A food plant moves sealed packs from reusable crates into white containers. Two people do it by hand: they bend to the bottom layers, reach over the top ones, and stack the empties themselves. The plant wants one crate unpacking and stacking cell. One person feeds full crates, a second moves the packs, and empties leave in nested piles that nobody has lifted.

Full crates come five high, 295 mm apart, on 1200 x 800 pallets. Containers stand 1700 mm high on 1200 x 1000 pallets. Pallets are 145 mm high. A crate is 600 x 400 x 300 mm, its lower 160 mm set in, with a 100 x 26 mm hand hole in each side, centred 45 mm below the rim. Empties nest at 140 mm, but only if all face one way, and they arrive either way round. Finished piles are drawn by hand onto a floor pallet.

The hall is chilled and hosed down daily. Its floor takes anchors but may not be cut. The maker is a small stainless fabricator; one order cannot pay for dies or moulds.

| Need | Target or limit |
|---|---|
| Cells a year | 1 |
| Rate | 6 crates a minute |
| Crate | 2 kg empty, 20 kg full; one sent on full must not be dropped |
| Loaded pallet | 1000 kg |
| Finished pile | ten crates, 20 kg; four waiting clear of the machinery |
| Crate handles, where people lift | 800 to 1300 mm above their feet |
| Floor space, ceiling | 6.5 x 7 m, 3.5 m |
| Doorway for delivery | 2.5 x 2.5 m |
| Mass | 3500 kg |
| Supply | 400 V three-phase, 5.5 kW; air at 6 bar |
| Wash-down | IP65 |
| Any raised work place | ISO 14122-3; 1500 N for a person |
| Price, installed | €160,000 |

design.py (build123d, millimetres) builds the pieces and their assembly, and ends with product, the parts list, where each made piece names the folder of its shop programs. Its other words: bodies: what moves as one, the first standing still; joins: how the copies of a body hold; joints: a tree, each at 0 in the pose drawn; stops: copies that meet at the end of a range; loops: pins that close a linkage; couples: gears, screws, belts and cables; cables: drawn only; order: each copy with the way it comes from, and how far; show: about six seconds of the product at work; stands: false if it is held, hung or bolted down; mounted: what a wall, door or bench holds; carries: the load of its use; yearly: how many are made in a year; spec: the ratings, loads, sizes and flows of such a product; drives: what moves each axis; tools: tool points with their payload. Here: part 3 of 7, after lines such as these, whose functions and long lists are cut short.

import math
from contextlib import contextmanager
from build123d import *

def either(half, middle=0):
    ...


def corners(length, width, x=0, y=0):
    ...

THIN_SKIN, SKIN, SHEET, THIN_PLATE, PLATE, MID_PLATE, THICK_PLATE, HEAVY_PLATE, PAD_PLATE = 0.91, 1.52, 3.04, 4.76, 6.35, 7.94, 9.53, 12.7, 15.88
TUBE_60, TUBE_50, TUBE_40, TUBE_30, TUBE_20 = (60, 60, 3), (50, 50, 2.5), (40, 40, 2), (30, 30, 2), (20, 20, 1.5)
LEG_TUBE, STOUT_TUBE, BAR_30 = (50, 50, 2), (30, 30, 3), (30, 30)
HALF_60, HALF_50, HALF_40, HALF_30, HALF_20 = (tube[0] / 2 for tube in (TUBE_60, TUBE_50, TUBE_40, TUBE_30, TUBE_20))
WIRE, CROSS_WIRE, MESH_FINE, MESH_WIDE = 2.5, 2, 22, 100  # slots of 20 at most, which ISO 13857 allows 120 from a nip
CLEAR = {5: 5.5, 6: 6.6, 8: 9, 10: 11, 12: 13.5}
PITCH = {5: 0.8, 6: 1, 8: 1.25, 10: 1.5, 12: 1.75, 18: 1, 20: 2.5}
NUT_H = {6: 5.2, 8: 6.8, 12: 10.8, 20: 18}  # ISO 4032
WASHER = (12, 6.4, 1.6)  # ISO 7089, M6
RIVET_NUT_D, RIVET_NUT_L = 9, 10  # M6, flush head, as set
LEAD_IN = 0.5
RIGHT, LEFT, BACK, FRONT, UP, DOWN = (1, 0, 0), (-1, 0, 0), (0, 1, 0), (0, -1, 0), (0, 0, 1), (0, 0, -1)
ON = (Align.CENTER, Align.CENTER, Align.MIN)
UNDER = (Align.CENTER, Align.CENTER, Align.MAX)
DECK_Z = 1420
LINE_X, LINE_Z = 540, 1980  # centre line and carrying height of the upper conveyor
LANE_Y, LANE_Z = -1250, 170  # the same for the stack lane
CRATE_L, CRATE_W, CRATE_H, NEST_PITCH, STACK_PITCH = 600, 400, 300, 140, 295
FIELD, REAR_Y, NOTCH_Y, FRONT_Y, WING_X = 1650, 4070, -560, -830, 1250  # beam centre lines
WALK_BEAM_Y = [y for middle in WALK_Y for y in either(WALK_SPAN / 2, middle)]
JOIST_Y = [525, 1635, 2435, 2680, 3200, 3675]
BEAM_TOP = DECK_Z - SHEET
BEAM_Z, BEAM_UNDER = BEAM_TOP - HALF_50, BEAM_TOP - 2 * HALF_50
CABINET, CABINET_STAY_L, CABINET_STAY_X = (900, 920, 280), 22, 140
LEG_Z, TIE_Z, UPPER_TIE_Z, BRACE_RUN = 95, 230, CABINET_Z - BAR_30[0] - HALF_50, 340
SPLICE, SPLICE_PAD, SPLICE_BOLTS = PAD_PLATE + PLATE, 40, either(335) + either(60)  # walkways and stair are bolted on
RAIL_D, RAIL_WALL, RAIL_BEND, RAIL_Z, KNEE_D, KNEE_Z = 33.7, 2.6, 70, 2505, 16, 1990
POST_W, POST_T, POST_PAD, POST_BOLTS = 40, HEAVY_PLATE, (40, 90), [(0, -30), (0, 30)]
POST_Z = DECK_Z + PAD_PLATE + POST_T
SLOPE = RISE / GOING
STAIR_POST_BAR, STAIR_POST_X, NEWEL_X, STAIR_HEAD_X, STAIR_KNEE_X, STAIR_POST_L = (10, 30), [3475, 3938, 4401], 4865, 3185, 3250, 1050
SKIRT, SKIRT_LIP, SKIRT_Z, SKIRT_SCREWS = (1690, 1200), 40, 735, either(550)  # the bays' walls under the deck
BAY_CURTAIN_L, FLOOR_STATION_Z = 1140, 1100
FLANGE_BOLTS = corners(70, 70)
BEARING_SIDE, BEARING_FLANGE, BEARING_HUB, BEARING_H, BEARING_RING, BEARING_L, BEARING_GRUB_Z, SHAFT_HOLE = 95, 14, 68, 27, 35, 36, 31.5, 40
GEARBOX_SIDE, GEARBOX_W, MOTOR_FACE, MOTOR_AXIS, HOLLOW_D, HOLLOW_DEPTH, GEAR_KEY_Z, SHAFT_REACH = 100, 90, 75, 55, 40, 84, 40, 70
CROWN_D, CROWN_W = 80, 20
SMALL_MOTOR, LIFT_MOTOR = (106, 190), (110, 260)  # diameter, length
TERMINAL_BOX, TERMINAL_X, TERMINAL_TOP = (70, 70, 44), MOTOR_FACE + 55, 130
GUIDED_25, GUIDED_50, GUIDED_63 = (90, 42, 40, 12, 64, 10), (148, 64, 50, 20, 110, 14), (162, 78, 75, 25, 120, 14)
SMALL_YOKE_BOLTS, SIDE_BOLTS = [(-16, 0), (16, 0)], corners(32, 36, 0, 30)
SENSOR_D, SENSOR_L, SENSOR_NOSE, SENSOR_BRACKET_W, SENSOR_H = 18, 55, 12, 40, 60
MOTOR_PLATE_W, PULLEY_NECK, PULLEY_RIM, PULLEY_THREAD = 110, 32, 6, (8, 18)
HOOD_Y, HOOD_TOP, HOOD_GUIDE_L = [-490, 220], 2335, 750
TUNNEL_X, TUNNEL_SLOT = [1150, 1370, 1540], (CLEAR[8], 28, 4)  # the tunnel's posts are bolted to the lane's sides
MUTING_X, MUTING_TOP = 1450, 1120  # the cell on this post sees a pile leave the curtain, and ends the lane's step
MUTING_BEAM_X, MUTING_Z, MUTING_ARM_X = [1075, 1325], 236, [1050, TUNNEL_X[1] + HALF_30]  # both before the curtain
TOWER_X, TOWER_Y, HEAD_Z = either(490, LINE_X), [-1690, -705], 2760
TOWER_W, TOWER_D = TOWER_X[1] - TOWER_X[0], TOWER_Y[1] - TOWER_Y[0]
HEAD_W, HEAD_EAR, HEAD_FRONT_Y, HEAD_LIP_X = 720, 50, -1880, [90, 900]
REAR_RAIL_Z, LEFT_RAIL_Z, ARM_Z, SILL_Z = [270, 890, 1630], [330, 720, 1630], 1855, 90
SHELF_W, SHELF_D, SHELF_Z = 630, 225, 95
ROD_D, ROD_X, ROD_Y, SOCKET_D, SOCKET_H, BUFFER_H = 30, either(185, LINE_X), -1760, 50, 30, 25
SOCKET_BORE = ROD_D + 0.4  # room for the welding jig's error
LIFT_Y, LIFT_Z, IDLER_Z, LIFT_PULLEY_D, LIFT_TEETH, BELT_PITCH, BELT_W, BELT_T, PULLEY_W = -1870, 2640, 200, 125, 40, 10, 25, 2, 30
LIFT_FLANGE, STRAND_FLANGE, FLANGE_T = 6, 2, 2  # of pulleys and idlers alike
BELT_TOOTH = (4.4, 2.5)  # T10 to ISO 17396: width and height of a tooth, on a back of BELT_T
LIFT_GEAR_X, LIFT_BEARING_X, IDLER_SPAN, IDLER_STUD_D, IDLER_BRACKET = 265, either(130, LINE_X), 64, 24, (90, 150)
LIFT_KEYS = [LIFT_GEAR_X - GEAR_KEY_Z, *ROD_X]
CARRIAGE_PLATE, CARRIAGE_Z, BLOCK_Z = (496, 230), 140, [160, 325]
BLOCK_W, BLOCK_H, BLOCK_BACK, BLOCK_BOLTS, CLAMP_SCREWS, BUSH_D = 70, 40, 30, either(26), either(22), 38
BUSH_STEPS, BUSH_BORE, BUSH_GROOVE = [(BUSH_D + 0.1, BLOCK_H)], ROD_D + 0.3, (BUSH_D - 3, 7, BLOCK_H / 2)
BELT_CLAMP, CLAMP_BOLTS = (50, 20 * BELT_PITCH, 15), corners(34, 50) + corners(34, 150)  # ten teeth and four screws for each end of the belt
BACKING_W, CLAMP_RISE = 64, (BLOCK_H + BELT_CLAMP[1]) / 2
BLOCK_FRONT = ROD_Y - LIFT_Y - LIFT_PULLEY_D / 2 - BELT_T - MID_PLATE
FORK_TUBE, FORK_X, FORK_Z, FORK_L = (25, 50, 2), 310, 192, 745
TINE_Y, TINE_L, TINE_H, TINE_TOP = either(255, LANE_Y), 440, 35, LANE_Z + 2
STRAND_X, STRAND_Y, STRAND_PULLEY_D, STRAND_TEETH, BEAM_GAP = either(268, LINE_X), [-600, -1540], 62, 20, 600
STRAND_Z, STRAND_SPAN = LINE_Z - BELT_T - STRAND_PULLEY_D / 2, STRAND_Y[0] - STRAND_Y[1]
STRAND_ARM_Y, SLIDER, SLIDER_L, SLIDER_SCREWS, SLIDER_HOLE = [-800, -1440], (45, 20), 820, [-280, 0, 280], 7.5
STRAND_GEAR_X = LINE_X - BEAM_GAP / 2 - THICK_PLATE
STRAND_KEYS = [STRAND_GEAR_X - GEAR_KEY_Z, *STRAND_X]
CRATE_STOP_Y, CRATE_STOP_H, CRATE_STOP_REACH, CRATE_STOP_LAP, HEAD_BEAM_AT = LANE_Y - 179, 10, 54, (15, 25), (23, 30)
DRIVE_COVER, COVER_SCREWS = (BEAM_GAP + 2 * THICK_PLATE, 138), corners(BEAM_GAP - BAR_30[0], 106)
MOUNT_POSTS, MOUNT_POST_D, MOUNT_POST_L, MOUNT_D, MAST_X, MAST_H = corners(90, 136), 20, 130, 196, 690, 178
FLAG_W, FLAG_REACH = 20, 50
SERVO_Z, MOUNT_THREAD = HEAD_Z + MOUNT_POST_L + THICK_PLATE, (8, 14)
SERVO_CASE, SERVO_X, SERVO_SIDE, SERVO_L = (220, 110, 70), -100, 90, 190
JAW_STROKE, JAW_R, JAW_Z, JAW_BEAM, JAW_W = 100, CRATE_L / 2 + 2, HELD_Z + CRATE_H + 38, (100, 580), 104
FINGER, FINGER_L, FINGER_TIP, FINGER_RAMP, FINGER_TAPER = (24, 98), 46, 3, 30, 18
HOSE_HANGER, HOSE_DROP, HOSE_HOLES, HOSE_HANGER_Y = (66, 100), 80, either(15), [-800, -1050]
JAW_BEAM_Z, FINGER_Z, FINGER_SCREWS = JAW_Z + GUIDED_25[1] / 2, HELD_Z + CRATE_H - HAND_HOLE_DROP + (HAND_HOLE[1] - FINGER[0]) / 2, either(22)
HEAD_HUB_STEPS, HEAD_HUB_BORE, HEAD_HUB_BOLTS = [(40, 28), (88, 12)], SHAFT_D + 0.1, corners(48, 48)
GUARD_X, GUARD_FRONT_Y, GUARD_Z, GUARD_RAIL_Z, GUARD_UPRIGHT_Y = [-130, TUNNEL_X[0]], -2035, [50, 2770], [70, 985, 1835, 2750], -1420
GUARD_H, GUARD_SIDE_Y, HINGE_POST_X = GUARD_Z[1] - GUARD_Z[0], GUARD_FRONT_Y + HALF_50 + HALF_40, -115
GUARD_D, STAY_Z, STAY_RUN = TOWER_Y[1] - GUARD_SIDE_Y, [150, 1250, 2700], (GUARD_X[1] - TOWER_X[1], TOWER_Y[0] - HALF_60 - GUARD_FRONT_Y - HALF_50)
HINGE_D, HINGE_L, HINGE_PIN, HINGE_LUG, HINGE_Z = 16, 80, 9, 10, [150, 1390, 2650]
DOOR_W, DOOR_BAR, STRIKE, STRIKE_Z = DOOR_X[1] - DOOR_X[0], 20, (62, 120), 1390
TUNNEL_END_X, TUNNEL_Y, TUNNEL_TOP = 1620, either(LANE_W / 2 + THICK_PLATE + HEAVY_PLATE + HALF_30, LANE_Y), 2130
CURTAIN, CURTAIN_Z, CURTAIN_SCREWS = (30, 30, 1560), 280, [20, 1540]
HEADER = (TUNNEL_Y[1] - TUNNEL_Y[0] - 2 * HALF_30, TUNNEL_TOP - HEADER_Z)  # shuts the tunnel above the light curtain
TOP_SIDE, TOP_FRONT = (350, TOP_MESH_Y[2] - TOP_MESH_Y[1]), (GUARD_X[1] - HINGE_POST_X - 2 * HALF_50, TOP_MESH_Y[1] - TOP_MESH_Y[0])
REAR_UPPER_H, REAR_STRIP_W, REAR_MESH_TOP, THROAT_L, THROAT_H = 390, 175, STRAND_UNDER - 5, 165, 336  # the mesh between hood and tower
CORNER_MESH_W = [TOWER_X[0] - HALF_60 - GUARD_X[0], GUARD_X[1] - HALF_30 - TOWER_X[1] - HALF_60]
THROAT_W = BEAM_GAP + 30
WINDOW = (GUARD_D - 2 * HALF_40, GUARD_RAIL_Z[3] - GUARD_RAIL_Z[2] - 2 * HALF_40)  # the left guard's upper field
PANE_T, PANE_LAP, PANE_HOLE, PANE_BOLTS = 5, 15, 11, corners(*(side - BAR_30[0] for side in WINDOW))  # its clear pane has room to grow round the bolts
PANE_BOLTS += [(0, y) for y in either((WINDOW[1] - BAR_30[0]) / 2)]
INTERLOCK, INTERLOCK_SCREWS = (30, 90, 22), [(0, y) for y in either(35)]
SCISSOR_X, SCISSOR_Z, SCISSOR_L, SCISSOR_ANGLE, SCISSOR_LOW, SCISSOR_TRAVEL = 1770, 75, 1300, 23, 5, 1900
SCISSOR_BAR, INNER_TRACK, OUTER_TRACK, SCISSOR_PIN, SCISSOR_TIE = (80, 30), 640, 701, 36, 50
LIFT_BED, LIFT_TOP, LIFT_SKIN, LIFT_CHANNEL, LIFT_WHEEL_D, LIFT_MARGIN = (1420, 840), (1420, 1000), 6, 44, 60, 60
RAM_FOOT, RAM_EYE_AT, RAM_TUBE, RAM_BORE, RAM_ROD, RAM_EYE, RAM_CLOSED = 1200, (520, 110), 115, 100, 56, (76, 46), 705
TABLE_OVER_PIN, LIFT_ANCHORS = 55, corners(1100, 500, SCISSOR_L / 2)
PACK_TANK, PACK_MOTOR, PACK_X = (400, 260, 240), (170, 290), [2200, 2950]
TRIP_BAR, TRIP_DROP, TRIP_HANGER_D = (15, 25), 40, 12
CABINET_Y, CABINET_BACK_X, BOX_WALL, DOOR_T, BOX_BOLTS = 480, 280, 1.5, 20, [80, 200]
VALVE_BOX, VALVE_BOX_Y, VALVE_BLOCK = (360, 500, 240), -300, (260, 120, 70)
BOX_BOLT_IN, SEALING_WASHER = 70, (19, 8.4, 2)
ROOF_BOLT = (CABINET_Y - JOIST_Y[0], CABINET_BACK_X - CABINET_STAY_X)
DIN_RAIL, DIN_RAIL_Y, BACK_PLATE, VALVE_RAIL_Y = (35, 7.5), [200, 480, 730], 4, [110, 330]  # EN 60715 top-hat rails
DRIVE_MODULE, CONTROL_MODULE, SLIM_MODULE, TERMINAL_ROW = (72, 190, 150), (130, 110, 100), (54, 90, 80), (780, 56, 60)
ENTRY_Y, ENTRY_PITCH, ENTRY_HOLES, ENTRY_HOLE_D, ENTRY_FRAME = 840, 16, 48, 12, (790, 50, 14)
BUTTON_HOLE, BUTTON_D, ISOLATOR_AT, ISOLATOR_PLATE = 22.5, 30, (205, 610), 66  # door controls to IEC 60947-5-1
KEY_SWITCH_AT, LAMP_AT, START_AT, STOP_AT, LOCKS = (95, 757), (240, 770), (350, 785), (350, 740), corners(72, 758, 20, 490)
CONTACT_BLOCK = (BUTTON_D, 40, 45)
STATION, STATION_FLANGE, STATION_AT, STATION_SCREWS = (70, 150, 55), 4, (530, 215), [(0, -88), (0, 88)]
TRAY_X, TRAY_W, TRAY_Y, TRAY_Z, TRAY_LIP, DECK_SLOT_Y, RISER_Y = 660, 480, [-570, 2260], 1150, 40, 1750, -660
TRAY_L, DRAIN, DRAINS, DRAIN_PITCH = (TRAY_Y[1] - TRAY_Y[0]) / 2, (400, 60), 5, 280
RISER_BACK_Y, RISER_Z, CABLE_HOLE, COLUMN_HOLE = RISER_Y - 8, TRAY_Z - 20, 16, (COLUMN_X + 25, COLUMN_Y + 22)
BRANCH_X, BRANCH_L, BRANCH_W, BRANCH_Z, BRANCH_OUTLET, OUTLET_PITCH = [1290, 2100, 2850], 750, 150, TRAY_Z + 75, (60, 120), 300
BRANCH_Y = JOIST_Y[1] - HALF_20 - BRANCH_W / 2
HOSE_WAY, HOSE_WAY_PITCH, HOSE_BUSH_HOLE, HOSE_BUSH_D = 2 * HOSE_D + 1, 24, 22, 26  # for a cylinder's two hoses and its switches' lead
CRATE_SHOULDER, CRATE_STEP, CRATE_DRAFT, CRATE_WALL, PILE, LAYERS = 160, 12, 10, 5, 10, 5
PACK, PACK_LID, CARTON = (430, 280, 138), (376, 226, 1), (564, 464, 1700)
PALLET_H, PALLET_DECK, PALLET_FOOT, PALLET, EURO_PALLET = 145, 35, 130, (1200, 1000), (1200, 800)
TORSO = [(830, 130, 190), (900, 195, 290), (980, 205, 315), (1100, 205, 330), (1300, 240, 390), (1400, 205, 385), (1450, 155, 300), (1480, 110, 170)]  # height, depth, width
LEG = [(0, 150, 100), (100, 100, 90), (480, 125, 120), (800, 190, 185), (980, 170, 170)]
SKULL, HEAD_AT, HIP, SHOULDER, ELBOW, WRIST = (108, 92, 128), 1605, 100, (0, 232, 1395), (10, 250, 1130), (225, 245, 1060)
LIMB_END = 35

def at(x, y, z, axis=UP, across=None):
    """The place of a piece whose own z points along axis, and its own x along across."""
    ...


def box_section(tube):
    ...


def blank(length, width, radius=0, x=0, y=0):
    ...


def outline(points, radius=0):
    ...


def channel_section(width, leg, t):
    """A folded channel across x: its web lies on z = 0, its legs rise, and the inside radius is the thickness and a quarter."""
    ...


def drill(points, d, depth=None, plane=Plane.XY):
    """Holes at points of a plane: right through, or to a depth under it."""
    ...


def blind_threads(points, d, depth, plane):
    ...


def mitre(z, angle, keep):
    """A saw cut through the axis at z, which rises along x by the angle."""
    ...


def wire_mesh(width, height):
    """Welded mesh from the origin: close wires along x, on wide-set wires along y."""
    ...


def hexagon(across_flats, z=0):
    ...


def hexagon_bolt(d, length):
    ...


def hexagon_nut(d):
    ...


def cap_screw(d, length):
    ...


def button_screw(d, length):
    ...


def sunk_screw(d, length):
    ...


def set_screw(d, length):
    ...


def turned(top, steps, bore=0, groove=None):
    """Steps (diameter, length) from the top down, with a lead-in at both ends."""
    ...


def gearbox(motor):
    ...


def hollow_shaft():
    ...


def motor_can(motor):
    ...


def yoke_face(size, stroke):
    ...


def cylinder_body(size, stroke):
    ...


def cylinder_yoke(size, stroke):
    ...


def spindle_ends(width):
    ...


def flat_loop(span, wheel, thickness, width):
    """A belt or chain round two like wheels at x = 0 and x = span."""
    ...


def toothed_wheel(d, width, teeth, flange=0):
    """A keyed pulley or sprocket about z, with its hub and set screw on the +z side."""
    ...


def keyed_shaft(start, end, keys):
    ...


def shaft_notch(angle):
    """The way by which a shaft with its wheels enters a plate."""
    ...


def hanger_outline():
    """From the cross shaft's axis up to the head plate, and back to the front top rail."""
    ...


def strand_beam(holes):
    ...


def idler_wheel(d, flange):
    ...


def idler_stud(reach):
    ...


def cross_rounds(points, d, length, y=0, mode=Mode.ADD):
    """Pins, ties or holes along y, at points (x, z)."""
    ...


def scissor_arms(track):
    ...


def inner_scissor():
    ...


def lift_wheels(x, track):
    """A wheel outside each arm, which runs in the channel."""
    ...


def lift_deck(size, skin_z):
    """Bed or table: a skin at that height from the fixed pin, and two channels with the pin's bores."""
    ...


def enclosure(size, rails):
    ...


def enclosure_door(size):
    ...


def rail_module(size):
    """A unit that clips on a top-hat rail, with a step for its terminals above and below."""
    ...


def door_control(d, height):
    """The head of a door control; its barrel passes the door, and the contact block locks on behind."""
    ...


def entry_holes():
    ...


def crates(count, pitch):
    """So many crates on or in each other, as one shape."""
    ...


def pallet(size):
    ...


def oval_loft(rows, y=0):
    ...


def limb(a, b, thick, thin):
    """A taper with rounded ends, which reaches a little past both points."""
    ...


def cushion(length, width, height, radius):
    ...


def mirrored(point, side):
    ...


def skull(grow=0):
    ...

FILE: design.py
def make_tower_rear_rail():
    with BuildPart() as piece:
        extrude(box_section(TUBE_40), TOWER_W - 2 * HALF_60)
    return piece.part


def make_tower_side_rail():
    with BuildPart() as piece:
        extrude(box_section(TUBE_40), TOWER_D - 2 * HALF_60)
    return piece.part


def make_head_plate():
    with BuildPart() as piece:
        extrude(blank(HEAD_W, TOWER_Y[1] - HEAD_FRONT_Y, 3, 0, (TOWER_Y[1] + HEAD_FRONT_Y) / 2 - LANE_Y), THICK_PLATE)
        for y in TOWER_Y:
            extrude(blank(TOWER_W + 2 * HEAD_EAR, 2 * HEAD_EAR, 6, 0, y - LANE_Y), THICK_PLATE)
        drill([(0, 0)], SHAFT_HOLE)
        drill(FLANGE_BOLTS, 10)
        drill(MOUNT_POSTS, CLEAR[8])
        drill([(x - LINE_X, ROD_Y - LANE_Y) for x in ROD_X], ROD_D + 1)
    return piece.part


def make_head_lip():
    with BuildPart() as piece:
        extrude(box_section(TUBE_30), HEAD_LIP_X[1] - HEAD_LIP_X[0])
    return piece.part


def make_gearmotor_hanger():
    with BuildPart() as piece:
        extrude(hanger_outline(), THICK_PLATE)
        extrude(shaft_notch(-90), THICK_PLATE, mode=Mode.SUBTRACT)
        drill(FLANGE_BOLTS, CLEAR[8])
    return piece.part


def make_bearing_hanger():
    with BuildPart() as piece:
        extrude(hanger_outline(), THICK_PLATE)
        extrude(shaft_notch(-90), THICK_PLATE, mode=Mode.SUBTRACT)
        drill(FLANGE_BOLTS, 10)
    return piece.part


def make_idler_shelf():
    with BuildPart() as piece:
        extrude(blank(SHELF_W, SHELF_D, 3), THICK_PLATE)
    return piece.part


def make_idler_bracket():
    with BuildPart() as piece:
        extrude(blank(*IDLER_BRACKET, 4, 0, IDLER_BRACKET[1] / 2), MID_PLATE)
        extrude(blank(CLEAR[10], 44, 5, 0, IDLER_Z - SHELF_Z), MID_PLATE, mode=Mode.SUBTRACT)  # take-up
    return piece.part


def make_shelf_cheek():
    with BuildPart() as piece:
        extrude(outline([(0, 0), (SHELF_D, 0), (SHELF_D, SILL_Z + HALF_60 - SHELF_Z), (SHELF_D * 0.6, IDLER_BRACKET[1]), (0, IDLER_BRACKET[1])], 4), MID_PLATE)
    return piece.part


def make_rod_socket():
    with BuildPart() as piece:
        add(turned(SOCKET_H, [(SOCKET_D, SOCKET_H)], SOCKET_BORE))
        drill([(0, SOCKET_H * 0.6)], 8, SOCKET_D / 2, Plane.YZ.offset(SOCKET_D / 2))
    return piece.part


def make_guide_rod():
    with BuildPart() as piece:
        Cylinder(ROD_D / 2, HEAD_Z - SHELF_Z, align=ON)
    return piece.part


def make_buffer():
    with BuildPart() as piece:
        Cylinder(SOCKET_D / 2, BUFFER_H, align=ON)
        drill([(0, 0)], ROD_D - 0.8)
    return piece.part


def make_carriage_plate():
    with BuildPart() as piece:
        extrude(blank(*CARRIAGE_PLATE, 6, 0, CARRIAGE_PLATE[1] / 2), MID_PLATE)
        drill([(x + bolt - LINE_X, z + BLOCK_H / 2 - CARRIAGE_Z) for x in ROD_X for bolt in BLOCK_BOLTS for z in BLOCK_Z], CLEAR[8])
    return piece.part


def make_fork_arm():
    with BuildPart() as piece:
        extrude(box_section(FORK_TUBE), FORK_L)
    return piece.part


def make_tine():
    with BuildPart() as piece:
        heel = FORK_Z - TINE_TOP
        extrude(outline([(0, heel), (0, -TINE_H), (TINE_L / 2, -TINE_H), (TINE_L, -TINE_H / 3), (TINE_L, 0), (FORK_TUBE[0], 0), (FORK_TUBE[0], heel)], 2), THICK_PLATE)
    return piece.part


def make_guide_block():
    with BuildPart() as piece:
        extrude(blank(BLOCK_W, BLOCK_BACK + BLOCK_FRONT, 3, 0, (BLOCK_BACK - BLOCK_FRONT) / 2), BLOCK_H)
        with Locations((0, 0, BLOCK_H)):
            CounterSinkHole(BUSH_D / 2, BUSH_D / 2 + LEAD_IN, counter_sink_angle=90)
        blind_threads([(x, BLOCK_H / 2) for x in CLAMP_SCREWS], 6, 15, Plane.XZ.offset(BLOCK_FRONT))
        blind_threads([(BLOCK_H / 2, x) for x in BLOCK_BOLTS], 8, 16, Plane.ZX.offset(BLOCK_BACK))
        drill([(0, BLOCK_H / 2)], 6, BLOCK_W / 2, Plane.YZ.offset(BLOCK_W / 2))
    return piece.part


def make_guide_bush():
    """Pressed into its block; a set screw in its groove keeps it there in the wet."""
    return turned(BLOCK_H, BUSH_STEPS, BUSH_BORE, BUSH_GROOVE)


def make_belt_backing():
    with BuildPart() as piece:
        extrude(blank(BACKING_W, BLOCK_H + BELT_CLAMP[1], 2, 0, BELT_CLAMP[1] / 2), MID_PLATE)
        drill([(x, 0) for x in CLAMP_SCREWS], CLEAR[6])
        drill([(x, CLAMP_RISE + y) for x, y in CLAMP_BOLTS], 8)
    return piece.part


def make_belt_clamp():
    with BuildPart() as piece:
        extrude(blank(*BELT_CLAMP[:2], 2), BELT_CLAMP[2])
        drill(CLAMP_BOLTS, CLEAR[8])
    return piece.part


def make_lift_shaft():
    return keyed_shaft(LIFT_GEAR_X - SHAFT_REACH, ROD_X[1] + PULLEY_W, LIFT_KEYS)


def make_lift_pulley():
    return toothed_wheel(LIFT_PULLEY_D, PULLEY_W, LIFT_TEETH, LIFT_FLANGE)


def make_lift_belt():
    return flat_loop(LIFT_Z - IDLER_Z, LIFT_PULLEY_D, BELT_T, BELT_W)


def make_lift_idler():
    return idler_wheel(LIFT_PULLEY_D, LIFT_FLANGE)


def make_lift_idler_stud():
    return idler_stud(IDLER_SPAN / 2)


def make_lift_gearbox():
    return gearbox(LIFT_MOTOR)


def make_lift_motor():
    return motor_can(LIFT_MOTOR)


def make_lift_hollow_shaft():
    return hollow_shaft()


def make_strand_arm():
    with BuildPart() as piece:
        extrude(box_section(TUBE_40), (TOWER_W - BEAM_GAP) / 2 - HALF_40 + 10)
    return piece.part


def make_left_strand_beam():
    return strand_beam(CLEAR[8])


def make_right_strand_beam():
    return strand_beam(10)


def make_crate_stop():
    """It reaches over the belt, and halts the crate's foot under the head; the lifted crate turns above it."""
    with BuildPart() as piece:
        (back, lap), under, top = CRATE_STOP_LAP, 2 * BELT_T, BELT_T + CRATE_STOP_H
        extrude(outline([(-back, -lap), (0, -lap), (0, 0), (back, 0), (back, under), (CRATE_STOP_REACH, under), (CRATE_STOP_REACH, top), (-back, top)]), THICK_PLATE)
    return piece.part


def make_drive_cover():
    with BuildPart() as piece:
        extrude(blank(*DRIVE_COVER, 3), SKIN)
        drill(COVER_SCREWS, CLEAR[6])
    return piece.part


def make_slider_bed():
    with BuildPart() as piece:
        extrude(blank(*SLIDER), SLIDER_L / 2, both=True)
        drill([(0, z) for z in SLIDER_SCREWS], SLIDER_HOLE, plane=Plane.YZ)  # room round the M6 screws to grow in a hot wash
    return piece.part


def make_strand_shaft():
    return keyed_shaft(STRAND_GEAR_X - SHAFT_REACH, 2 * LINE_X - STRAND_GEAR_X + BEARING_L + 2, STRAND_KEYS)


def make_strand_pulley():
    return toothed_wheel(STRAND_PULLEY_D, PULLEY_W, STRAND_TEETH, STRAND_FLANGE)


def make_strand_belt():
    with BuildPart() as piece:
        add(flat_loop(STRAND_SPAN, STRAND_PULLEY_D, BELT_T, BELT_W))
        with BuildSketch():
            with Locations((STRAND_SPAN / 2, (STRAND_PULLEY_D - BELT_TOOTH[1]) / 2)), GridLocations(BELT_PITCH, 0, SLIDER_L // BELT_PITCH, 1):
                Rectangle(*BELT_TOOTH)
        extrude(amount=BELT_W / 2, both=True)
    return piece.part


def make_strand_idler():
    return idler_wheel(STRAND_PULLEY_D, STRAND_FLANGE)


def make_strand_idler_stud():
    return idler_stud(PULLEY_W / 2)


def make_mount_post():
    with BuildPart() as piece:
        add(turned(MOUNT_POST_L, [(MOUNT_POST_D, MOUNT_POST_L)]))
        for end in spindle_ends(MOUNT_POST_L):
            blind_threads([(0, 0)], *MOUNT_THREAD, end)
    return piece.part


def make_mount_plate():
    with BuildPart() as piece:
        Cylinder(MOUNT_D / 2, THICK_PLATE, align=ON)
        drill([(0, 0)], SHAFT_HOLE + 4)
        drill(FLANGE_BOLTS + MOUNT_POSTS, CLEAR[8])
    return piece.part


def make_sensor_mast():
    with BuildPart() as piece:
        extrude(blank(*STAIR_POST_BAR), MAST_H)
    return piece.part


def make_head_gearbox():
    with BuildPart() as piece:
        extrude(blank(*SERVO_CASE[:2], 20, SERVO_X / 2), SERVO_CASE[2])
        Cylinder(CROWN_D / 2, GEARBOX_W, align=ON)
        with Locations((0, 0, GEARBOX_W / 2)):
            Cylinder(CROWN_D / 2 + 1, CROWN_W + 0.2, mode=Mode.SUBTRACT)
        drill([(0, 0)], HOLLOW_D + 0.1)
        drill(FLANGE_BOLTS, 8, 16, Plane.YX)
    return piece.part


def make_head_motor():
    with BuildPart() as piece:
        with Locations((SERVO_X, 0, SERVO_CASE[2])):
            Box(SERVO_SIDE, SERVO_SIDE, SERVO_L - 25, align=ON)
        chamfer(piece.edges().filter_by(Axis.Z), 10)
        with Locations((SERVO_X, 0, SERVO_CASE[2])):
            Cylinder(SERVO_SIDE * 0.42, SERVO_L, align=ON)  # brake and encoder
        with Locations(at(SERVO_X, 0, SERVO_CASE[2] + SERVO_L - 50, BACK)):
            Cylinder(14, SERVO_SIDE, align=ON)  # M23 plug
    return piece.part


def make_head_hollow_shaft():
    return hollow_shaft()


def make_head_spindle():
    """A screw in its end draws it against the floor of the gearmotor's hollow shaft."""
    with BuildPart() as piece:
        add(keyed_shaft(JAW_BEAM_Z + THICK_PLATE - SERVO_Z, HOLLOW_DEPTH, [GEAR_KEY_Z]))
        blind_threads([(0, 0)], *PULLEY_THREAD, Plane.XY.offset(HOLLOW_DEPTH))
    return piece.part


def make_home_flag():
    with BuildPart() as piece:
        extrude(blank(FLAG_W, FLAG_REACH + FLAG_W / 2, 3, 0, FLAG_REACH / 2 - FLAG_W / 4), HEAVY_PLATE)
        drill([(0, 0)], CLEAR[8])
    return piece.part

def make_head_hub():
    with BuildPart() as piece:
        add(turned(sum(length for _, length in HEAD_HUB_STEPS), HEAD_HUB_STEPS, HEAD_HUB_BORE))
        drill(HEAD_HUB_BOLTS, 8)
    return piece.part


def make_jaw_beam():
    with BuildPart() as piece:
        extrude(blank(*JAW_BEAM, 8), THICK_PLATE)
        drill(HEAD_HUB_BOLTS, CLEAR[8])
        drill([(x, side * (JAW_R - yoke_face(GUIDED_25, JAW_STROKE) + y)) for x, y in SIDE_BOLTS for side in (-1, 1)], 7)
    return piece.part


def make_hose_hanger():
    with BuildPart() as piece:
        extrude(blank(*HOSE_HANGER, 2, 0, HOSE_HANGER[1] / 2 - HOSE_DROP), THIN_PLATE)
        drill([(x, 0) for x in HOSE_HOLES], HOSE_BUSH_HOLE)
    return piece.part


def make_jaw_plate():
    with BuildPart() as piece:
        extrude(blank(JAW_W, JAW_Z - FINGER_Z + 30, 6, 0, (FINGER_Z - JAW_Z) / 2), PLATE)
        drill(SMALL_YOKE_BOLTS + [(x, FINGER_Z - JAW_Z) for x in FINGER_SCREWS], CLEAR[6])
    return piece.part


def make_jaw_finger():
    """In the hand hole its tapered sides centre the crate, and its ramp lifts it off the belts and over the stops."""
    with BuildPart() as piece:
        half, ramp = FINGER[0] / 2, (FINGER[0] - FINGER_TIP) / math.tan(math.radians(FINGER_RAMP))
        extrude(outline([(0, -half), (FINGER_L, -half), (FINGER_L, FINGER_TIP - half), (FINGER_L - ramp, half), (0, half)]), FINGER[1], both=True)
        mitre(FINGER[1] / 2, -FINGER_TAPER, Keep.BOTTOM)
        mitre(-FINGER[1] / 2, FINGER_TAPER, Keep.TOP)
        drill([(z, 0) for z in FINGER_SCREWS], 6, 17, Plane.ZY)
    return piece.part


def make_jaw_cylinder():
    return cylinder_body(GUIDED_25, JAW_STROKE)


def make_jaw_yoke():
    return cylinder_yoke(GUIDED_25, JAW_STROKE)


def make_guard_post():
    with BuildPart() as piece:
        extrude(box_section(TUBE_40), GUARD_H)
    return piece.part


def make_door_post():
    with BuildPart() as piece:
        extrude(box_section(TUBE_50), GUARD_H)
    return piece.part


def make_guard_rail():
    with BuildPart() as piece:
        extrude(box_section(TUBE_40), GUARD_D - 2 * HALF_40)
    return piece.part


def make_guard_upright():
    with BuildPart() as piece:
        extrude(box_section(TUBE_30), GUARD_RAIL_Z[3] - GUARD_RAIL_Z[2] - 2 * HALF_40)
    return piece.part


def make_right_guard_rail():
    with BuildPart() as piece:
        extrude(box_section(TUBE_20), GUARD_D)
    return piece.part


def make_left_stand_off():
    with BuildPart() as piece:
        extrude(box_section(TUBE_30), TOWER_X[0] - HALF_60 - GUARD_X[0] - HALF_40)
    return piece.part


def make_right_stand_off():
    with BuildPart() as piece:
        extrude(box_section(TUBE_30), GUARD_X[1] - HALF_40 - TOWER_X[1] - HALF_60)
    return piece.part


def make_guard_stay():
    with BuildPart() as piece:
        extrude(box_section(TUBE_30), math.hypot(*STAY_RUN), both=True)
        for z, keep in zip(either(math.hypot(*STAY_RUN) / 2), (Keep.TOP, Keep.BOTTOM)):
            mitre(z, math.degrees(math.atan2(*STAY_RUN)), keep)
    return piece.part


def make_tunnel_post():
    with BuildPart() as piece:
        extrude(box_section(TUBE_30), TUNNEL_TOP - 2 * HALF_30 - GUARD_Z[0])
    return piece.part


def make_curtain_post():
    with BuildPart() as piece:
        extrude(box_section(STOUT_TUBE), TUNNEL_TOP - 2 * HALF_30 - GUARD_Z[0])
        drill([(0, CURTAIN_Z + z - GUARD_Z[0]) for z in CURTAIN_SCREWS], RIVET_NUT_D, HALF_30, Plane.YZ.offset(HALF_30))
    return piece.part


def make_tunnel_rail():
    with BuildPart() as piece:
        extrude(box_section(TUBE_30), TUNNEL_X[2] - TUNNEL_X[0] + 2 * HALF_30)
    return piece.part


def make_tunnel_bow():
    with BuildPart() as piece:
        extrude(box_section(TUBE_30), TUNNEL_Y[1] - TUNNEL_Y[0] - 2 * HALF_30)
    return piece.part


def make_muting_post():
    with BuildPart() as piece:
        extrude(box_section(TUBE_30), MUTING_TOP - LEG_Z)
    return piece.part


def make_muting_arm():
    with BuildPart() as piece:
        extrude(blank(MUTING_ARM_X[1] - MUTING_ARM_X[0], SENSOR_BRACKET_W, 2, (MUTING_ARM_X[1] - MUTING_ARM_X[0]) / 2), PLATE)
        drill([(x - MUTING_ARM_X[0], 0) for x in MUTING_BEAM_X], SENSOR_D)
    return piece.part


def make_door_stile():
    with BuildPart() as piece:
        extrude(box_section(TUBE_30), GUARD_H)
    return piece.part


def make_door_bar():
    with BuildPart() as piece:
        extrude(blank(DOOR_BAR, DOOR_BAR), DOOR_W - 2 * HALF_30)
    return piece.part


def make_door_strike():
    with BuildPart() as piece:
        extrude(blank(*STRIKE, 3), PLATE)
    return piece.part


def make_lock_pad():
    with BuildPart() as piece:
        extrude(blank(*INTERLOCK[:2], 3), THICK_PLATE)
        drill(INTERLOCK_SCREWS, 6)
    return piece.part


def make_tunnel_pad():
    with BuildPart() as piece:
        extrude(blank(*BAR_30, 4), HEAVY_PLATE)
        drill([(0, 0)], 8)
    return piece.part


def make_hinge_pin_half():
    with BuildPart() as piece:
        Cylinder(HINGE_D / 2, HINGE_L / 2, align=UNDER)
        Box(HINGE_LUG, HINGE_D / 2, HINGE_L / 2, align=(Align.MAX, Align.MIN, Align.MAX))
        Cylinder(HINGE_PIN / 2, HINGE_L * 0.35, align=ON)
    return piece.part


def make_hinge_socket_half():
    with BuildPart() as piece:
        Cylinder(HINGE_D / 2, HINGE_L / 2, align=ON)
        Box(HINGE_LUG, HINGE_D / 2, HINGE_L / 2, align=Align.MIN)
        drill([(0, 0)], HINGE_PIN + 0.2, HINGE_L * 0.4, Plane.YX)
    return piece.part


def make_door_mesh():
    return wire_mesh(DOOR_W - 2 * HALF_30, GUARD_H)


def make_left_mesh():
    return wire_mesh(GUARD_D, GUARD_RAIL_Z[2] - GUARD_RAIL_Z[0])


def make_guard_pane():
    with BuildPart() as piece:
        extrude(blank(*(side + 2 * PANE_LAP for side in WINDOW), 10), PANE_T)
        drill(PANE_BOLTS, PANE_HOLE)
    return piece.part


def make_pane_pad():
    return make_tunnel_pad()


def make_rear_mesh():
    return wire_mesh(TOWER_W, REAR_MESH_TOP - GUARD_Z[0])


def make_rear_strip_mesh():
    return wire_mesh(REAR_STRIP_W, HOOD_TOP - REAR_MESH_TOP)


def make_rear_upper_mesh():
    return wire_mesh(TOWER_W, REAR_UPPER_H)


def make_throat_side_mesh():
    return wire_mesh(THROAT_L, THROAT_H)


def make_throat_roof_mesh():
    return wire_mesh(THROAT_L, THROAT_W)


def make_right_upper_mesh():
    return wire_mesh(GUARD_D - HALF_40, GUARD_Z[1] - TUNNEL_TOP)


def make_right_lower_mesh():
    return wire_mesh(TUNNEL_Y[0] - HALF_50 - GUARD_FRONT_Y, TUNNEL_TOP - GUARD_Z[0])


def make_right_rear_mesh():
    return wire_mesh(TOWER_Y[1] - HALF_40 - TUNNEL_Y[1], TUNNEL_TOP - GUARD_Z[0])


def make_left_corner_mesh():
    return wire_mesh(CORNER_MESH_W[0], GUARD_H - MESH_FINE)


def make_right_corner_mesh():
    return wire_mesh(CORNER_MESH_W[1], GUARD_H - MESH_FINE)


def make_tunnel_side_mesh():
    return wire_mesh(TUNNEL_END_X - TUNNEL_X[0], TUNNEL_TOP - GUARD_Z[0])


def make_tunnel_header_mesh():
    return wire_mesh(*HEADER)


def make_tunnel_roof_mesh():
    return wire_mesh(TUNNEL_Y[1] - TUNNEL_Y[0], TUNNEL_END_X - TUNNEL_X[0] - HALF_40)


def make_top_side_mesh():
    return wire_mesh(*TOP_SIDE)


def make_top_front_mesh():
    return wire_mesh(*TOP_FRONT)


def make_lift_bed():
    with BuildPart() as piece:
        add(lift_deck(LIFT_BED, -SCISSOR_Z))
        for y in either(RAM_EYE[1] / 2 + 16):
            cross_rounds([(RAM_FOOT, 0)], RAM_EYE[0], 30, y)
            with Locations((RAM_FOOT, y, 0)):
                Box(RAM_EYE[0] - 6, 30, SCISSOR_Z, align=UNDER)
        cross_rounds([(RAM_FOOT, 0)], SCISSOR_PIN, 2 * RAM_EYE[1])
        drill(LIFT_ANCHORS, CLEAR[12], LIFT_SKIN, Plane.XY.offset(LIFT_SKIN - SCISSOR_Z))
    return piece.part


def make_lower_inner_scissor():
    with BuildPart() as piece:
        add(inner_scissor())
        cross_rounds([(0, 0)], SCISSOR_PIN, LIFT_BED[1] - 20)
        cross_rounds([(SCISSOR_L, 0)], SCISSOR_PIN, OUTER_TRACK + SCISSOR_BAR[1])
        tube = (RAM_EYE_AT[0] - RAM_EYE_AT[1], 0)
        cross_rounds([tube], SCISSOR_BAR[0] - 4, INNER_TRACK)
        with BuildSketch(*[Plane.XZ.offset(y) for y in either(RAM_EYE[1] / 2 + 16)]):
            SlotCenterPoint((Vector(tube) + Vector(RAM_EYE_AT)) / 2, RAM_EYE_AT, RAM_EYE[0] - 6)
        extrude(amount=15, both=True)
        cross_rounds([RAM_EYE_AT], SCISSOR_PIN, 2 * RAM_EYE[1])
    return piece.part


def make_lower_outer_scissor():
    with BuildPart() as piece:
        add(scissor_arms(OUTER_TRACK))
        cross_rounds([(SCISSOR_L, 0)], SCISSOR_PIN, OUTER_TRACK)
        lift_wheels(0, OUTER_TRACK)
        cross_rounds([(SCISSOR_L / 2, 0)], SCISSOR_PIN + 0.2, LIFT_BED[1], mode=Mode.SUBTRACT)
    return piece.part


def make_upper_inner_scissor():
    with BuildPart() as piece:
        add(inner_scissor())
        cross_rounds([(SCISSOR_L * 7 / 8, 0)], SCISSOR_TIE, INNER_TRACK)
        lift_wheels(SCISSOR_L, INNER_TRACK)
        cross_rounds([(0, 0)], SCISSOR_PIN + 0.2, LIFT_BED[1], mode=Mode.SUBTRACT)
    return piece.part


def make_upper_outer_scissor():
    with BuildPart() as piece:
        add(scissor_arms(OUTER_TRACK))
        cross_rounds([(SCISSOR_L, 0)], SCISSOR_PIN, LIFT_BED[1] - 20)
        cross_rounds([(0, 0), (SCISSOR_L / 2, 0)], SCISSOR_PIN + 0.2, LIFT_BED[1], mode=Mode.SUBTRACT)
    return piece.part


def make_lift_table():
    return lift_deck(LIFT_TOP, TABLE_OVER_PIN)


def make_trip_frame():
    """It hangs all round under the table's edge on four switches, which open when it meets anything."""
    with BuildPart() as piece:
        middle = LIFT_TOP[0] / 2 - LIFT_MARGIN
        with BuildSketch(Pos(middle, 0, -TRIP_DROP)):
            Rectangle(*LIFT_TOP)
            Rectangle(*(side - 2 * TRIP_BAR[0] for side in LIFT_TOP), mode=Mode.SUBTRACT)
        extrude(amount=-TRIP_BAR[1])
        with Locations(*[(x, y, -TRIP_DROP) for x, y in corners(SCISSOR_L, LIFT_TOP[1] - TRIP_BAR[0], middle)]):
            Cylinder(TRIP_HANGER_D / 2, TRIP_DROP + TABLE_OVER_PIN - LIFT_SKIN, align=ON)
    return piece.part


def make_lift_switch_box():
    """On the end of the fixed pin: the cam switches for both ends of travel, and the trip frame's terminals."""
    with BuildPart() as piece:
        extrude(blank(*TERMINAL_BOX[:2], 4), TERMINAL_BOX[2])
    return piece.part


def make_ram_barrel():
    with BuildPart() as piece:
        cross_rounds([(0, 0)], *RAM_EYE)
        with Locations(at(0, 0, 0, RIGHT)):
            Cylinder(RAM_EYE[1] / 2 - 1, RAM_EYE[0], align=ON)
        with Locations(at(RAM_CLOSED - 65, 0, 0, RIGHT)):
            Cylinder(RAM_TUBE / 2, RAM_CLOSED - 115, align=UNDER)
            Cylinder(RAM_ROD / 2 + 0.05, RAM_BORE, align=UNDER, mode=Mode.SUBTRACT)
        with Locations(at(RAM_CLOSED - 135, 0, 0, RIGHT)):
            Cylinder(RAM_BORE / 2, RAM_CLOSED - 220, align=UNDER, mode=Mode.SUBTRACT)
        cross_rounds([(0, 0)], SCISSOR_PIN + 0.2, RAM_TUBE, mode=Mode.SUBTRACT)
    return piece.part


def make_ram_rod():
    with BuildPart() as piece:
        cross_rounds([(0, 0)], *RAM_EYE)
        with Locations(at(0, 0, 0, LEFT)):
            Cylinder(RAM_EYE[1] / 2 - 1, 2 * RAM_EYE[0], align=ON)
        with Locations(at(90 - RAM_CLOSED, 0, 0, RIGHT)):
            Cylinder(RAM_ROD / 2, RAM_CLOSED - 155, align=ON)
            Cylinder(RAM_BORE / 2 - 0.05, 60, align=ON)
        cross_rounds([(0, 0)], SCISSOR_PIN + 0.2, RAM_TUBE, mode=Mode.SUBTRACT)
    return piece.part


def make_power_pack():
    with BuildPart() as piece:
        extrude(blank(*PACK_TANK[:2], 15), PACK_TANK[2])
        extrude(blank(PACK_TANK[0] + 100, PACK_TANK[1], 15), LIFT_SKIN)
        drill(corners(PACK_TANK[0] + 50, PACK_TANK[1] - 50), CLEAR[12])
        with Locations((PACK_TANK[0] / 5, 0, PACK_TANK[2])):
            Cylinder(PACK_MOTOR[0] / 2, PACK_MOTOR[1], align=ON)
        with Locations((-PACK_TANK[0] / 4, 0, PACK_TANK[2])):
            Box(*TERMINAL_BOX, align=ON)
    return piece.part


def make_cabinet_stay():
    with BuildPart() as piece:
        extrude(blank(*BAR_30), CABINET_STAY_L)
        drill([(0, 0)], 8)
    return piece.part


def make_sealing_washer():
    with BuildPart() as piece:
        Cylinder(SEALING_WASHER[0] / 2, SEALING_WASHER[2], align=ON)
        Hole(SEALING_WASHER[1] / 2)
    return piece.part


def make_cabinet_arm():
    with BuildPart() as piece:
        extrude(blank(*BAR_30), CABINET_BACK_X + HALF_50)
        drill([(0, CABINET_BACK_X + HALF_50 - z) for z in BOX_BOLTS], CLEAR[8], plane=Plane.YZ)
    return piece.part


def make_cable_tray():
    with BuildPart() as piece:
        extrude(channel_section(TRAY_W, TRAY_LIP, SKIN), TRAY_L)
        with BuildSketch():
            with Locations((TRAY_L / 2, 0)), GridLocations(DRAIN_PITCH, 0, DRAINS, 1):
                SlotOverall(*DRAIN, rotation=90)
        extrude(amount=2 * SKIN, both=True, mode=Mode.SUBTRACT)
    return piece.part


def make_riser_tray():
    with BuildPart() as piece:
        extrude(channel_section(TRAY_W, NOTCH_Y - HALF_50 - RISER_BACK_Y, SKIN), BEAM_TOP - RISER_Z)
    return piece.part


def make_branch_tray():
    with BuildPart() as piece:
        extrude(channel_section(BRANCH_W, TRAY_LIP, SKIN), BRANCH_L / 2, both=True)
        with BuildSketch():
            with GridLocations(OUTLET_PITCH, 0, 3, 1):
                RectangleRounded(*BRANCH_OUTLET, 6)
        extrude(amount=2 * SKIN, both=True, mode=Mode.SUBTRACT)
    return piece.part


def make_tray_hanger():
    with BuildPart() as piece:
        extrude(box_section(TUBE_20), BEAM_UNDER - TRAY_Z)
    return piece.part


def make_nut_m6():
    return hexagon_nut(6)


def make_nut_m8():
    return hexagon_nut(8)


def make_nut_m12():
    return hexagon_nut(12)


def make_cabinet():
    with BuildPart() as piece:
        add(enclosure(CABINET, DIN_RAIL_Y))
        with Locations((0, ENTRY_Y)):
            Box(*ENTRY_FRAME, align=UNDER)
        drill(entry_holes(), ENTRY_HOLE_D)
        drill([ROOF_BOLT], CLEAR[8], BOX_WALL, Plane.XZ.offset(BOX_WALL - CABINET[1]))
    return piece.part


def make_cabinet_door():
    with BuildPart() as piece:
        add(enclosure_door(CABINET))
        with Locations(*[(x, y, DOOR_T) for x, y in LOCKS]):
            Cylinder(BUTTON_D / 2, 4, align=ON)
        drill([ISOLATOR_AT, KEY_SWITCH_AT, LAMP_AT, START_AT, STOP_AT], BUTTON_HOLE)
    return piece.part


def make_valve_box():
    with BuildPart() as piece:
        add(enclosure(VALVE_BOX, VALVE_RAIL_Y))
        lead, *cylinders, supply = [(k * HOSE_WAY_PITCH, VALVE_BOX[1] - 40) for k in range(-4, 4)]
        drill([lead, supply], ENTRY_HOLE_D)
        drill(cylinders, HOSE_WAY)
    return piece.part


def make_valve_box_door():
    return enclosure_door(VALVE_BOX)


def make_valve_terminal():
    return rail_module(VALVE_BLOCK)


def make_air_unit():
    return rail_module(CONTROL_MODULE)


def make_inverter():
    return rail_module(DRIVE_MODULE)


def make_servo_amplifier():
    return rail_module(DRIVE_MODULE)


def make_power_supply():
    return rail_module(CONTROL_MODULE)


def make_controller():
    return rail_module(CONTROL_MODULE)


def make_safety_controller():
    return rail_module(SLIM_MODULE)


def make_contactor():
    return rail_module(SLIM_MODULE)


def make_safety_contactor():
    return rail_module(SLIM_MODULE)


def make_circuit_breaker():
    return rail_module(SLIM_MODULE)


def make_terminal_row():
    return rail_module(TERMINAL_ROW)


def make_isolator_handle():
    with BuildPart() as piece:
        add(door_control(44, 15))
        with Locations((0, 0, 20)):
            Box(12, 56, 16, align=ON)
    return piece.part


def make_isolator_plate():
    with BuildPart() as piece:
        extrude(blank(ISOLATOR_PLATE, ISOLATOR_PLATE, 5), BACK_PLATE)
        drill([(0, 0)], BUTTON_HOLE)
    return piece.part


def make_isolator_switch():
    with BuildPart() as piece:
        Box(*SLIM_MODULE, align=UNDER)
        drill([(0, 0)], BUTTON_HOLE - 0.2, DOOR_T)
    return piece.part


def make_key_switch():
    return door_control(18, 12)


def make_pilot_lamp():
    return door_control(26, 9)


def make_start_button():
    return door_control(24, 9)


def make_stop_button():
    return door_control(32, 18)


def make_contact_block():
    with BuildPart() as piece:
        Box(*CONTACT_BLOCK, align=UNDER)
        drill([(0, 0)], BUTTON_HOLE - 0.2, DOOR_T + 2)
    return piece.part


def make_stop_station():
    with BuildPart() as piece:
        extrude(blank(*STATION[:2], 8), STATION[2])
        extrude(blank(STATION[0] / 2, STATION[1] + 48, 4), STATION_FLANGE)
        for y, d in zip(either(STATION[1] / 4), (24, 40)):
            with Locations((0, y, STATION[2])):
                Cylinder(d / 2, d / 2, align=ON)
        drill(STATION_SCREWS, CLEAR[6])
    return piece.part


def make_photocell():
    with BuildPart() as piece:
        with Locations((0, 0, SENSOR_NOSE)):
            Cylinder(SENSOR_D / 2, SENSOR_L, align=UNDER)
        extrude(hexagon(24), -4)
    return piece.part


def make_light_curtain():
    with BuildPart() as piece:
        extrude(blank(*CURTAIN[:2], 4), CURTAIN[2])
        drill([(0, z) for z in CURTAIN_SCREWS], CLEAR[6], plane=Plane.YZ)
    return piece.part


def make_bay_curtain():
    with BuildPart() as piece:
        extrude(blank(*CURTAIN[:2], 4), BAY_CURTAIN_L / 2, both=True)
        drill([(0, z) for z in SKIRT_SCREWS], CLEAR[6], plane=Plane.YZ)
    return piece.part


def make_bay_mirror():
    return make_bay_curtain()


def make_door_interlock():
    with BuildPart() as piece:
        extrude(blank(*INTERLOCK[:2], 3), INTERLOCK[2])
        drill(INTERLOCK_SCREWS, CLEAR[6])
    return piece.part


def make_door_keeper():
    return make_door_interlock()


def make_crate():
    return crates(1, NEST_PITCH)


def make_crate_pile():
    return crates(PILE, NEST_PITCH)


def make_crate_stack():
    return crates(LAYERS, STACK_PITCH)


def make_carton_stack():
    with BuildPart() as piece:
        Box(*CARTON, align=ON)
        with Locations((0, 0, CARTON[2])):
            Box(CARTON[0] - 20, CARTON[1] - 20, 2 * PACK[2], align=UNDER, mode=Mode.SUBTRACT)
    return piece.part


def make_pack():
    return cushion(*PACK, 32)


def make_pack_pair():
    return cushion(*PACK[:2], 2 * PACK[2], 32)


def make_pack_lid():
    with BuildPart() as piece:
        extrude(blank(*PACK_LID[:2], 6), PACK_LID[2])
    return piece.part


def make_pallet():
    return pallet(PALLET)


def make_euro_pallet():
    return pallet(EURO_PALLET)


def make_figure_legs():
    with BuildPart() as piece:
        for y in either(HIP):
            add(oval_loft(LEG, y))
        with Locations((0, 0, LEG[3][0])):
            Box(HIP, 2 * HIP, 50)
        add(oval_loft(TORSO), mode=Mode.SUBTRACT)
    return piece.part


def make_figure_body():
    with BuildPart() as piece:
        add(oval_loft(TORSO))
        for side in (-1, 1):
            add(limb(mirrored(SHOULDER, side), mirrored(ELBOW, side), 60, 48))
            add(limb(mirrored(ELBOW, side), mirrored(WRIST, side), 42, 32))
    return piece.part


def make_figure_hand():
    return cushion(90, 44, 110, 18)


def make_figure_head():
    with BuildPart() as piece:
        add(skull())
        add(limb((0, 0, TORSO[-1][0] + LIMB_END), (0, 0, HEAD_AT), 54, 30))
        add(limb((SKULL[0] - 4, 0, HEAD_AT - 10), (SKULL[0] - 5, 0, HEAD_AT), 22, 10))
    return piece.part


def make_figure_hair():
    with BuildPart() as piece:
        add(skull(8))
        add(skull(), mode=Mode.SUBTRACT)
        with Locations((SKULL[0], 0, HEAD_AT + 70)):
            Box(2 * SKULL[0] - 30, 4 * SKULL[1], 3 * SKULL[2], align=UNDER, mode=Mode.SUBTRACT)
        split(bisect_by=Plane.XY.offset(HEAD_AT - 80))
    return piece.part


def make_bolt_m8x16():
    return hexagon_bolt(8, 16)


def make_bolt_m8x20():
    return hexagon_bolt(8, 20)


def make_bolt_m8x25():
    return hexagon_bolt(8, 25)


def make_bolt_m8x35():
    return hexagon_bolt(8, 35)


def make_bolt_m8x45():
    return hexagon_bolt(8, 45)


def make_bolt_m10x25():
    return hexagon_bolt(10, 25)


def make_bolt_m10x35():
    return hexagon_bolt(10, 35)


def make_bolt_m12x20():
    return hexagon_bolt(12, 20)


def make_cap_screw_m6x10():
    return cap_screw(6, 10)


def make_cap_screw_m6x16():
    return cap_screw(6, 16)


def make_cap_screw_m6x20():
    return cap_screw(6, 20)


def make_cap_screw_m6x30():
    return cap_screw(6, 30)


def make_cap_screw_m6x40():
    return cap_screw(6, 40)


def make_cap_screw_m6x55():
    return cap_screw(6, 55)


def make_cap_screw_m8x20():
    return cap_screw(8, 20)


def make_cap_screw_m8x25():
    return cap_screw(8, 25)


def make_button_screw_m6x10():
    return button_screw(6, 10)


def make_sunk_screw_m6x20():
    return sunk_screw(6, 20)


def make_sunk_screw_m6x25():
    return sunk_screw(6, 25)


def make_set_screw_m6x6():
    return set_screw(6, 6)


def make_set_screw_m6x10():
    return set_screw(6, 10)


def make_set_screw_m6x16():
    return set_screw(6, 16)


def make_set_screw_m8x10():
    return set_screw(8, 10)


# -------------------- Parts list and assembly steps --------------------

PLACES, BODIES, ORDER, SEAMS, JOINS, ANCHORED = {}, {"frame": []}, [], [], [], []
JOINTS, COUPLES, LOOPS, DRIVES, STOPS, CABLES = [], [], [], [], [], []
BENCHES = [ORDER]
STEEL, BRIGHT, DARK, PALE = "#8b8c87 stainless steel", "#f2f2f0 stainless steel", "#5a5d5e stainless steel", "#c3c6d8 stainless steel"


def made(folder, finish=STEEL, material="stainless steel 304", **more):
    return {"folder": folder, "material": material, "finish": finish, **more}


def bought(name, material, finish, grams=None, **more):
    return {"bought": name, "material": material, "finish": finish, **({"grams": grams} if grams else {}), **more}


def fastener(name):
    return {"bought": name, "material": "stainless steel A2-70", "finish": "stainless steel"}


def tapped(points, d, depth, plane=Plane.XY, male=False):
    """The threads of a bought piece, from points of a plane to a depth under it."""
    return [{"male": male, "d": d, "pitch": PITCH[d], "from": list(plane.from_local_coords((x, y, 0))), "to": list(plane.from_local_coords((x, y, -depth)))} for x, y in points]


def axis_of(place, way=UP):
    """Where a direction of the piece points, once the piece is at its place."""
    return tuple(round(v, 6) for v in (place * Pos(*way)).position - place.position)


def lay(piece, places, body="frame"):
    """Copies of a piece at their places, on a body; gives their names."""
    known = PLACES.setdefault(piece, [])
    names = [f"{piece}-{len(known) + k + 1}" for k in range(len(places))]
    known += places
    BODIES.setdefault(body, []).extend(names)
    return names


def step(names, way=UP, travel=100, **more):
    """way is a direction, a list of moves from the place outward, or how a belt is laid in place."""
    how = {"in_place": way} if isinstance(way, str) else {"path": way} if isinstance(way, list) else {"from": list(way), "travel": travel}
    BENCHES[-1].append({"put": names, **how, **more})
    return names


def put(piece, places, way=UP, travel=100, body="frame"):
    return step(lay(piece, places, body), way, travel)


def weld_on(piece, places, onto, way=UP, travel=100, body="frame"):
    """Puts copies in, and TIG welds each to those of onto that it touches."""
    names = put(piece, places, way, travel, body)
    SEAMS.append((names, onto))
    return names


def screw_in(piece, places, body="frame", room=10, via=()):
    """Screws go in along their own axes, after the moves in via; those that point one way share a step. In metal they get food-grade threadlocker."""
    names, ways = lay(piece, places, body), [axis_of(place) for place in places]
    travel = int(piece.rpartition("x")[2]) + room
    for way in sorted(set(ways)):
        step([name for name, own in zip(names, ways) if own == way], [[v * travel for v in way], *via] if via else way, travel)
    return names


def set_rivet_nuts(places, tubes, body="frame"):
    """Flush rivet nuts, each set in the wall of its tube."""
    names = lay("Rivet nut M6", places, body)
    for way in sorted({axis_of(place) for place in places}):
        step([name for name, place in zip(names, places) if axis_of(place) == way], way, 2 * RIVET_NUT_L)
    join(names, tubes, "crimp")


def level_on_feet(places):
    """Levelling feet, each with a lock nut under its foot plate; those on the floor are anchored."""
    put("Nut M20", [place * Pos(0, 0, LEG_Z - HEAVY_PLATE - NUT_H[20]) for place in places], DOWN)
    ANCHORED.extend(foot for foot, place in zip(put("Levelling foot", places, DOWN), places) if place.position.Z == 0)


def stand_on_legs(spots, beams):
    """Legs with their foot plates; those beside a pallet bay have rivet nuts toward it."""
    bay_sides = dict(zip(WALK_BEAM_Y[1:5], (LEFT, RIGHT) * 2))
    plain = [at(x, y, LEG_Z) for x, y in spots if y not in bay_sides]
    holed = [at(x, y, LEG_Z, UP, bay_sides[y]) for x, y in spots if y in bay_sides]
    bay_legs = weld_on("Bay leg", holed, beams, DOWN)
    legs = bay_legs + (weld_on("Platform leg", plain, beams, DOWN) if plain else [])
    weld_on("Foot plate", [at(x, y, LEG_Z - HEAVY_PLATE) for x, y in spots], legs, DOWN)
    set_rivet_nuts([place * at(0, -HALF_50, SKIRT_Z + z - LEG_Z, FRONT) for z in SKIRT_SCREWS for place in holed], bay_legs * len(SKIRT_SCREWS))
    return legs


def splice_spots(x, y, out=0):
    """The bolts of a splice on the right face of the beam at x."""
    return [at(x + HALF_50 + out, y + side, BEAM_Z, RIGHT) for side in SPLICE_BOLTS]


def hang_branch_tray(x, joists):
    hangers = weld_on("Tray hanger", [at(spot, JOIST_Y[1], TRAY_Z) for spot in either(BRANCH_L / 3, x)], joists, DOWN)
    weld_on("Branch tray", [at(x, BRANCH_Y, BRANCH_Z)], hangers, FRONT)


def join(these, those, how):
    JOINS.extend([a, b, how] for a, b in zip(these, those * len(these) if len(those) == 1 else those))


@contextmanager
def built_aside(name, way=UP, travel=100):
    """The steps inside are done on the bench, and the group then goes in as one."""
    BENCHES.append([])
    yield
    steps = BENCHES.pop()
    BENCHES[-1].append({"group": name, "steps": steps})
    step(["@" + name], way, travel)


def joint(name, kind, on, place, span=None, **more):
    """A joint along the z of a place; the body that it moves has its name."""
    JOINTS.append({"name": name, "type": kind, "on": on, "moves": name, "at": list(place.position), "axis": axis_of(place), **({"range": list(span)} if span else {}), **more})


def drive(name, by, rated, peak, speed, **more):
    DRIVES.append({"joint": name, "by": by, "rated": rated, "peak": peak, "speed": speed, **more})


def copies(piece, shape):
    return [place * shape for place in PLACES[piece]]


def welds(shapes):
    """The pairs of SEAMS that touch."""
    boxes = {name: shape.bounding_box(optimal=False) for name, shape in shapes.items()}

    def touch(a, b):
        near = all(low <= high + 0.1 for p, q in ((a, b), (b, a)) for low, high in zip(boxes[p].min, boxes[q].max))
        return near and ("mesh" in a or shapes[a].distance_to(shapes[b]) < 0.1)

    return [[a, b, "weld"] for these, those in SEAMS for a in these for b in those if a != b and touch(a, b)]


def mesh_panel(width, height):
    return bought(f"welded stainless wire mesh {MESH_FINE} x {MESH_WIDE} x {WIRE}, cropped to {width:.0f} x {height:.0f}", "stainless steel 304", STEEL)


def guardrail(posts):
    """Feet and posts of one guardrail; the x of each place points across the rail."""
    feet = put("Post foot", [post * Pos(0, 0, PAD_PLATE) for post in posts])
    return weld_on("Rail post", [post * at(0, POST_T / 2, POST_Z - DECK_Z, FRONT) for post in posts], feet)


def cap_rail(rail, points, place, ends=(0, -1)):
    """Discs close those ends of a bent rail."""
    for end in ends:
        cap = place * at(*points[end], 0, tuple(Vector(points[end]) - Vector(points[1 if end == 0 else -2])), UP)
        weld_on("Rail cap", [cap], rail, axis_of(cap, RIGHT))


def stair_rail_z(x):
    return RAIL_Z - SLOPE * (x - STAIR_KNEE_X)


RED = "#9c1f1f paint"
BEARING = "stainless flanged bearing unit UCF205, shaft 25, bolts 70 apart"
CONVEYOR_DRIVE = "right-angle gear motor 400 V 0.37 kW, 15:1, 93 rpm, 30 N m, hollow shaft 25, IP66"
GEARBOX_THREADS = tapped(FLANGE_BOLTS, 8, 16, Plane.YX)
TERMINALS, SENSORS, EARTHS = {}, {}, {}


def air_cylinder(bore, stroke, grams, mount):
    return bought(f"guided air cylinder {bore} x {stroke}, 6 bar, with reed switches and pilot check valve", "aluminium and stainless steel", "aluminium", grams, threads=tapped(*mount))

def screw_on_washers(piece, places, body="frame"):
    for way in sorted({axis_of(place) for place in places}):
        put("Washer M6", [place for place in places if axis_of(place) == way], way, 60, body)
    screw_in(piece, [place * Pos(0, 0, WASHER[2]) for place in places], body)
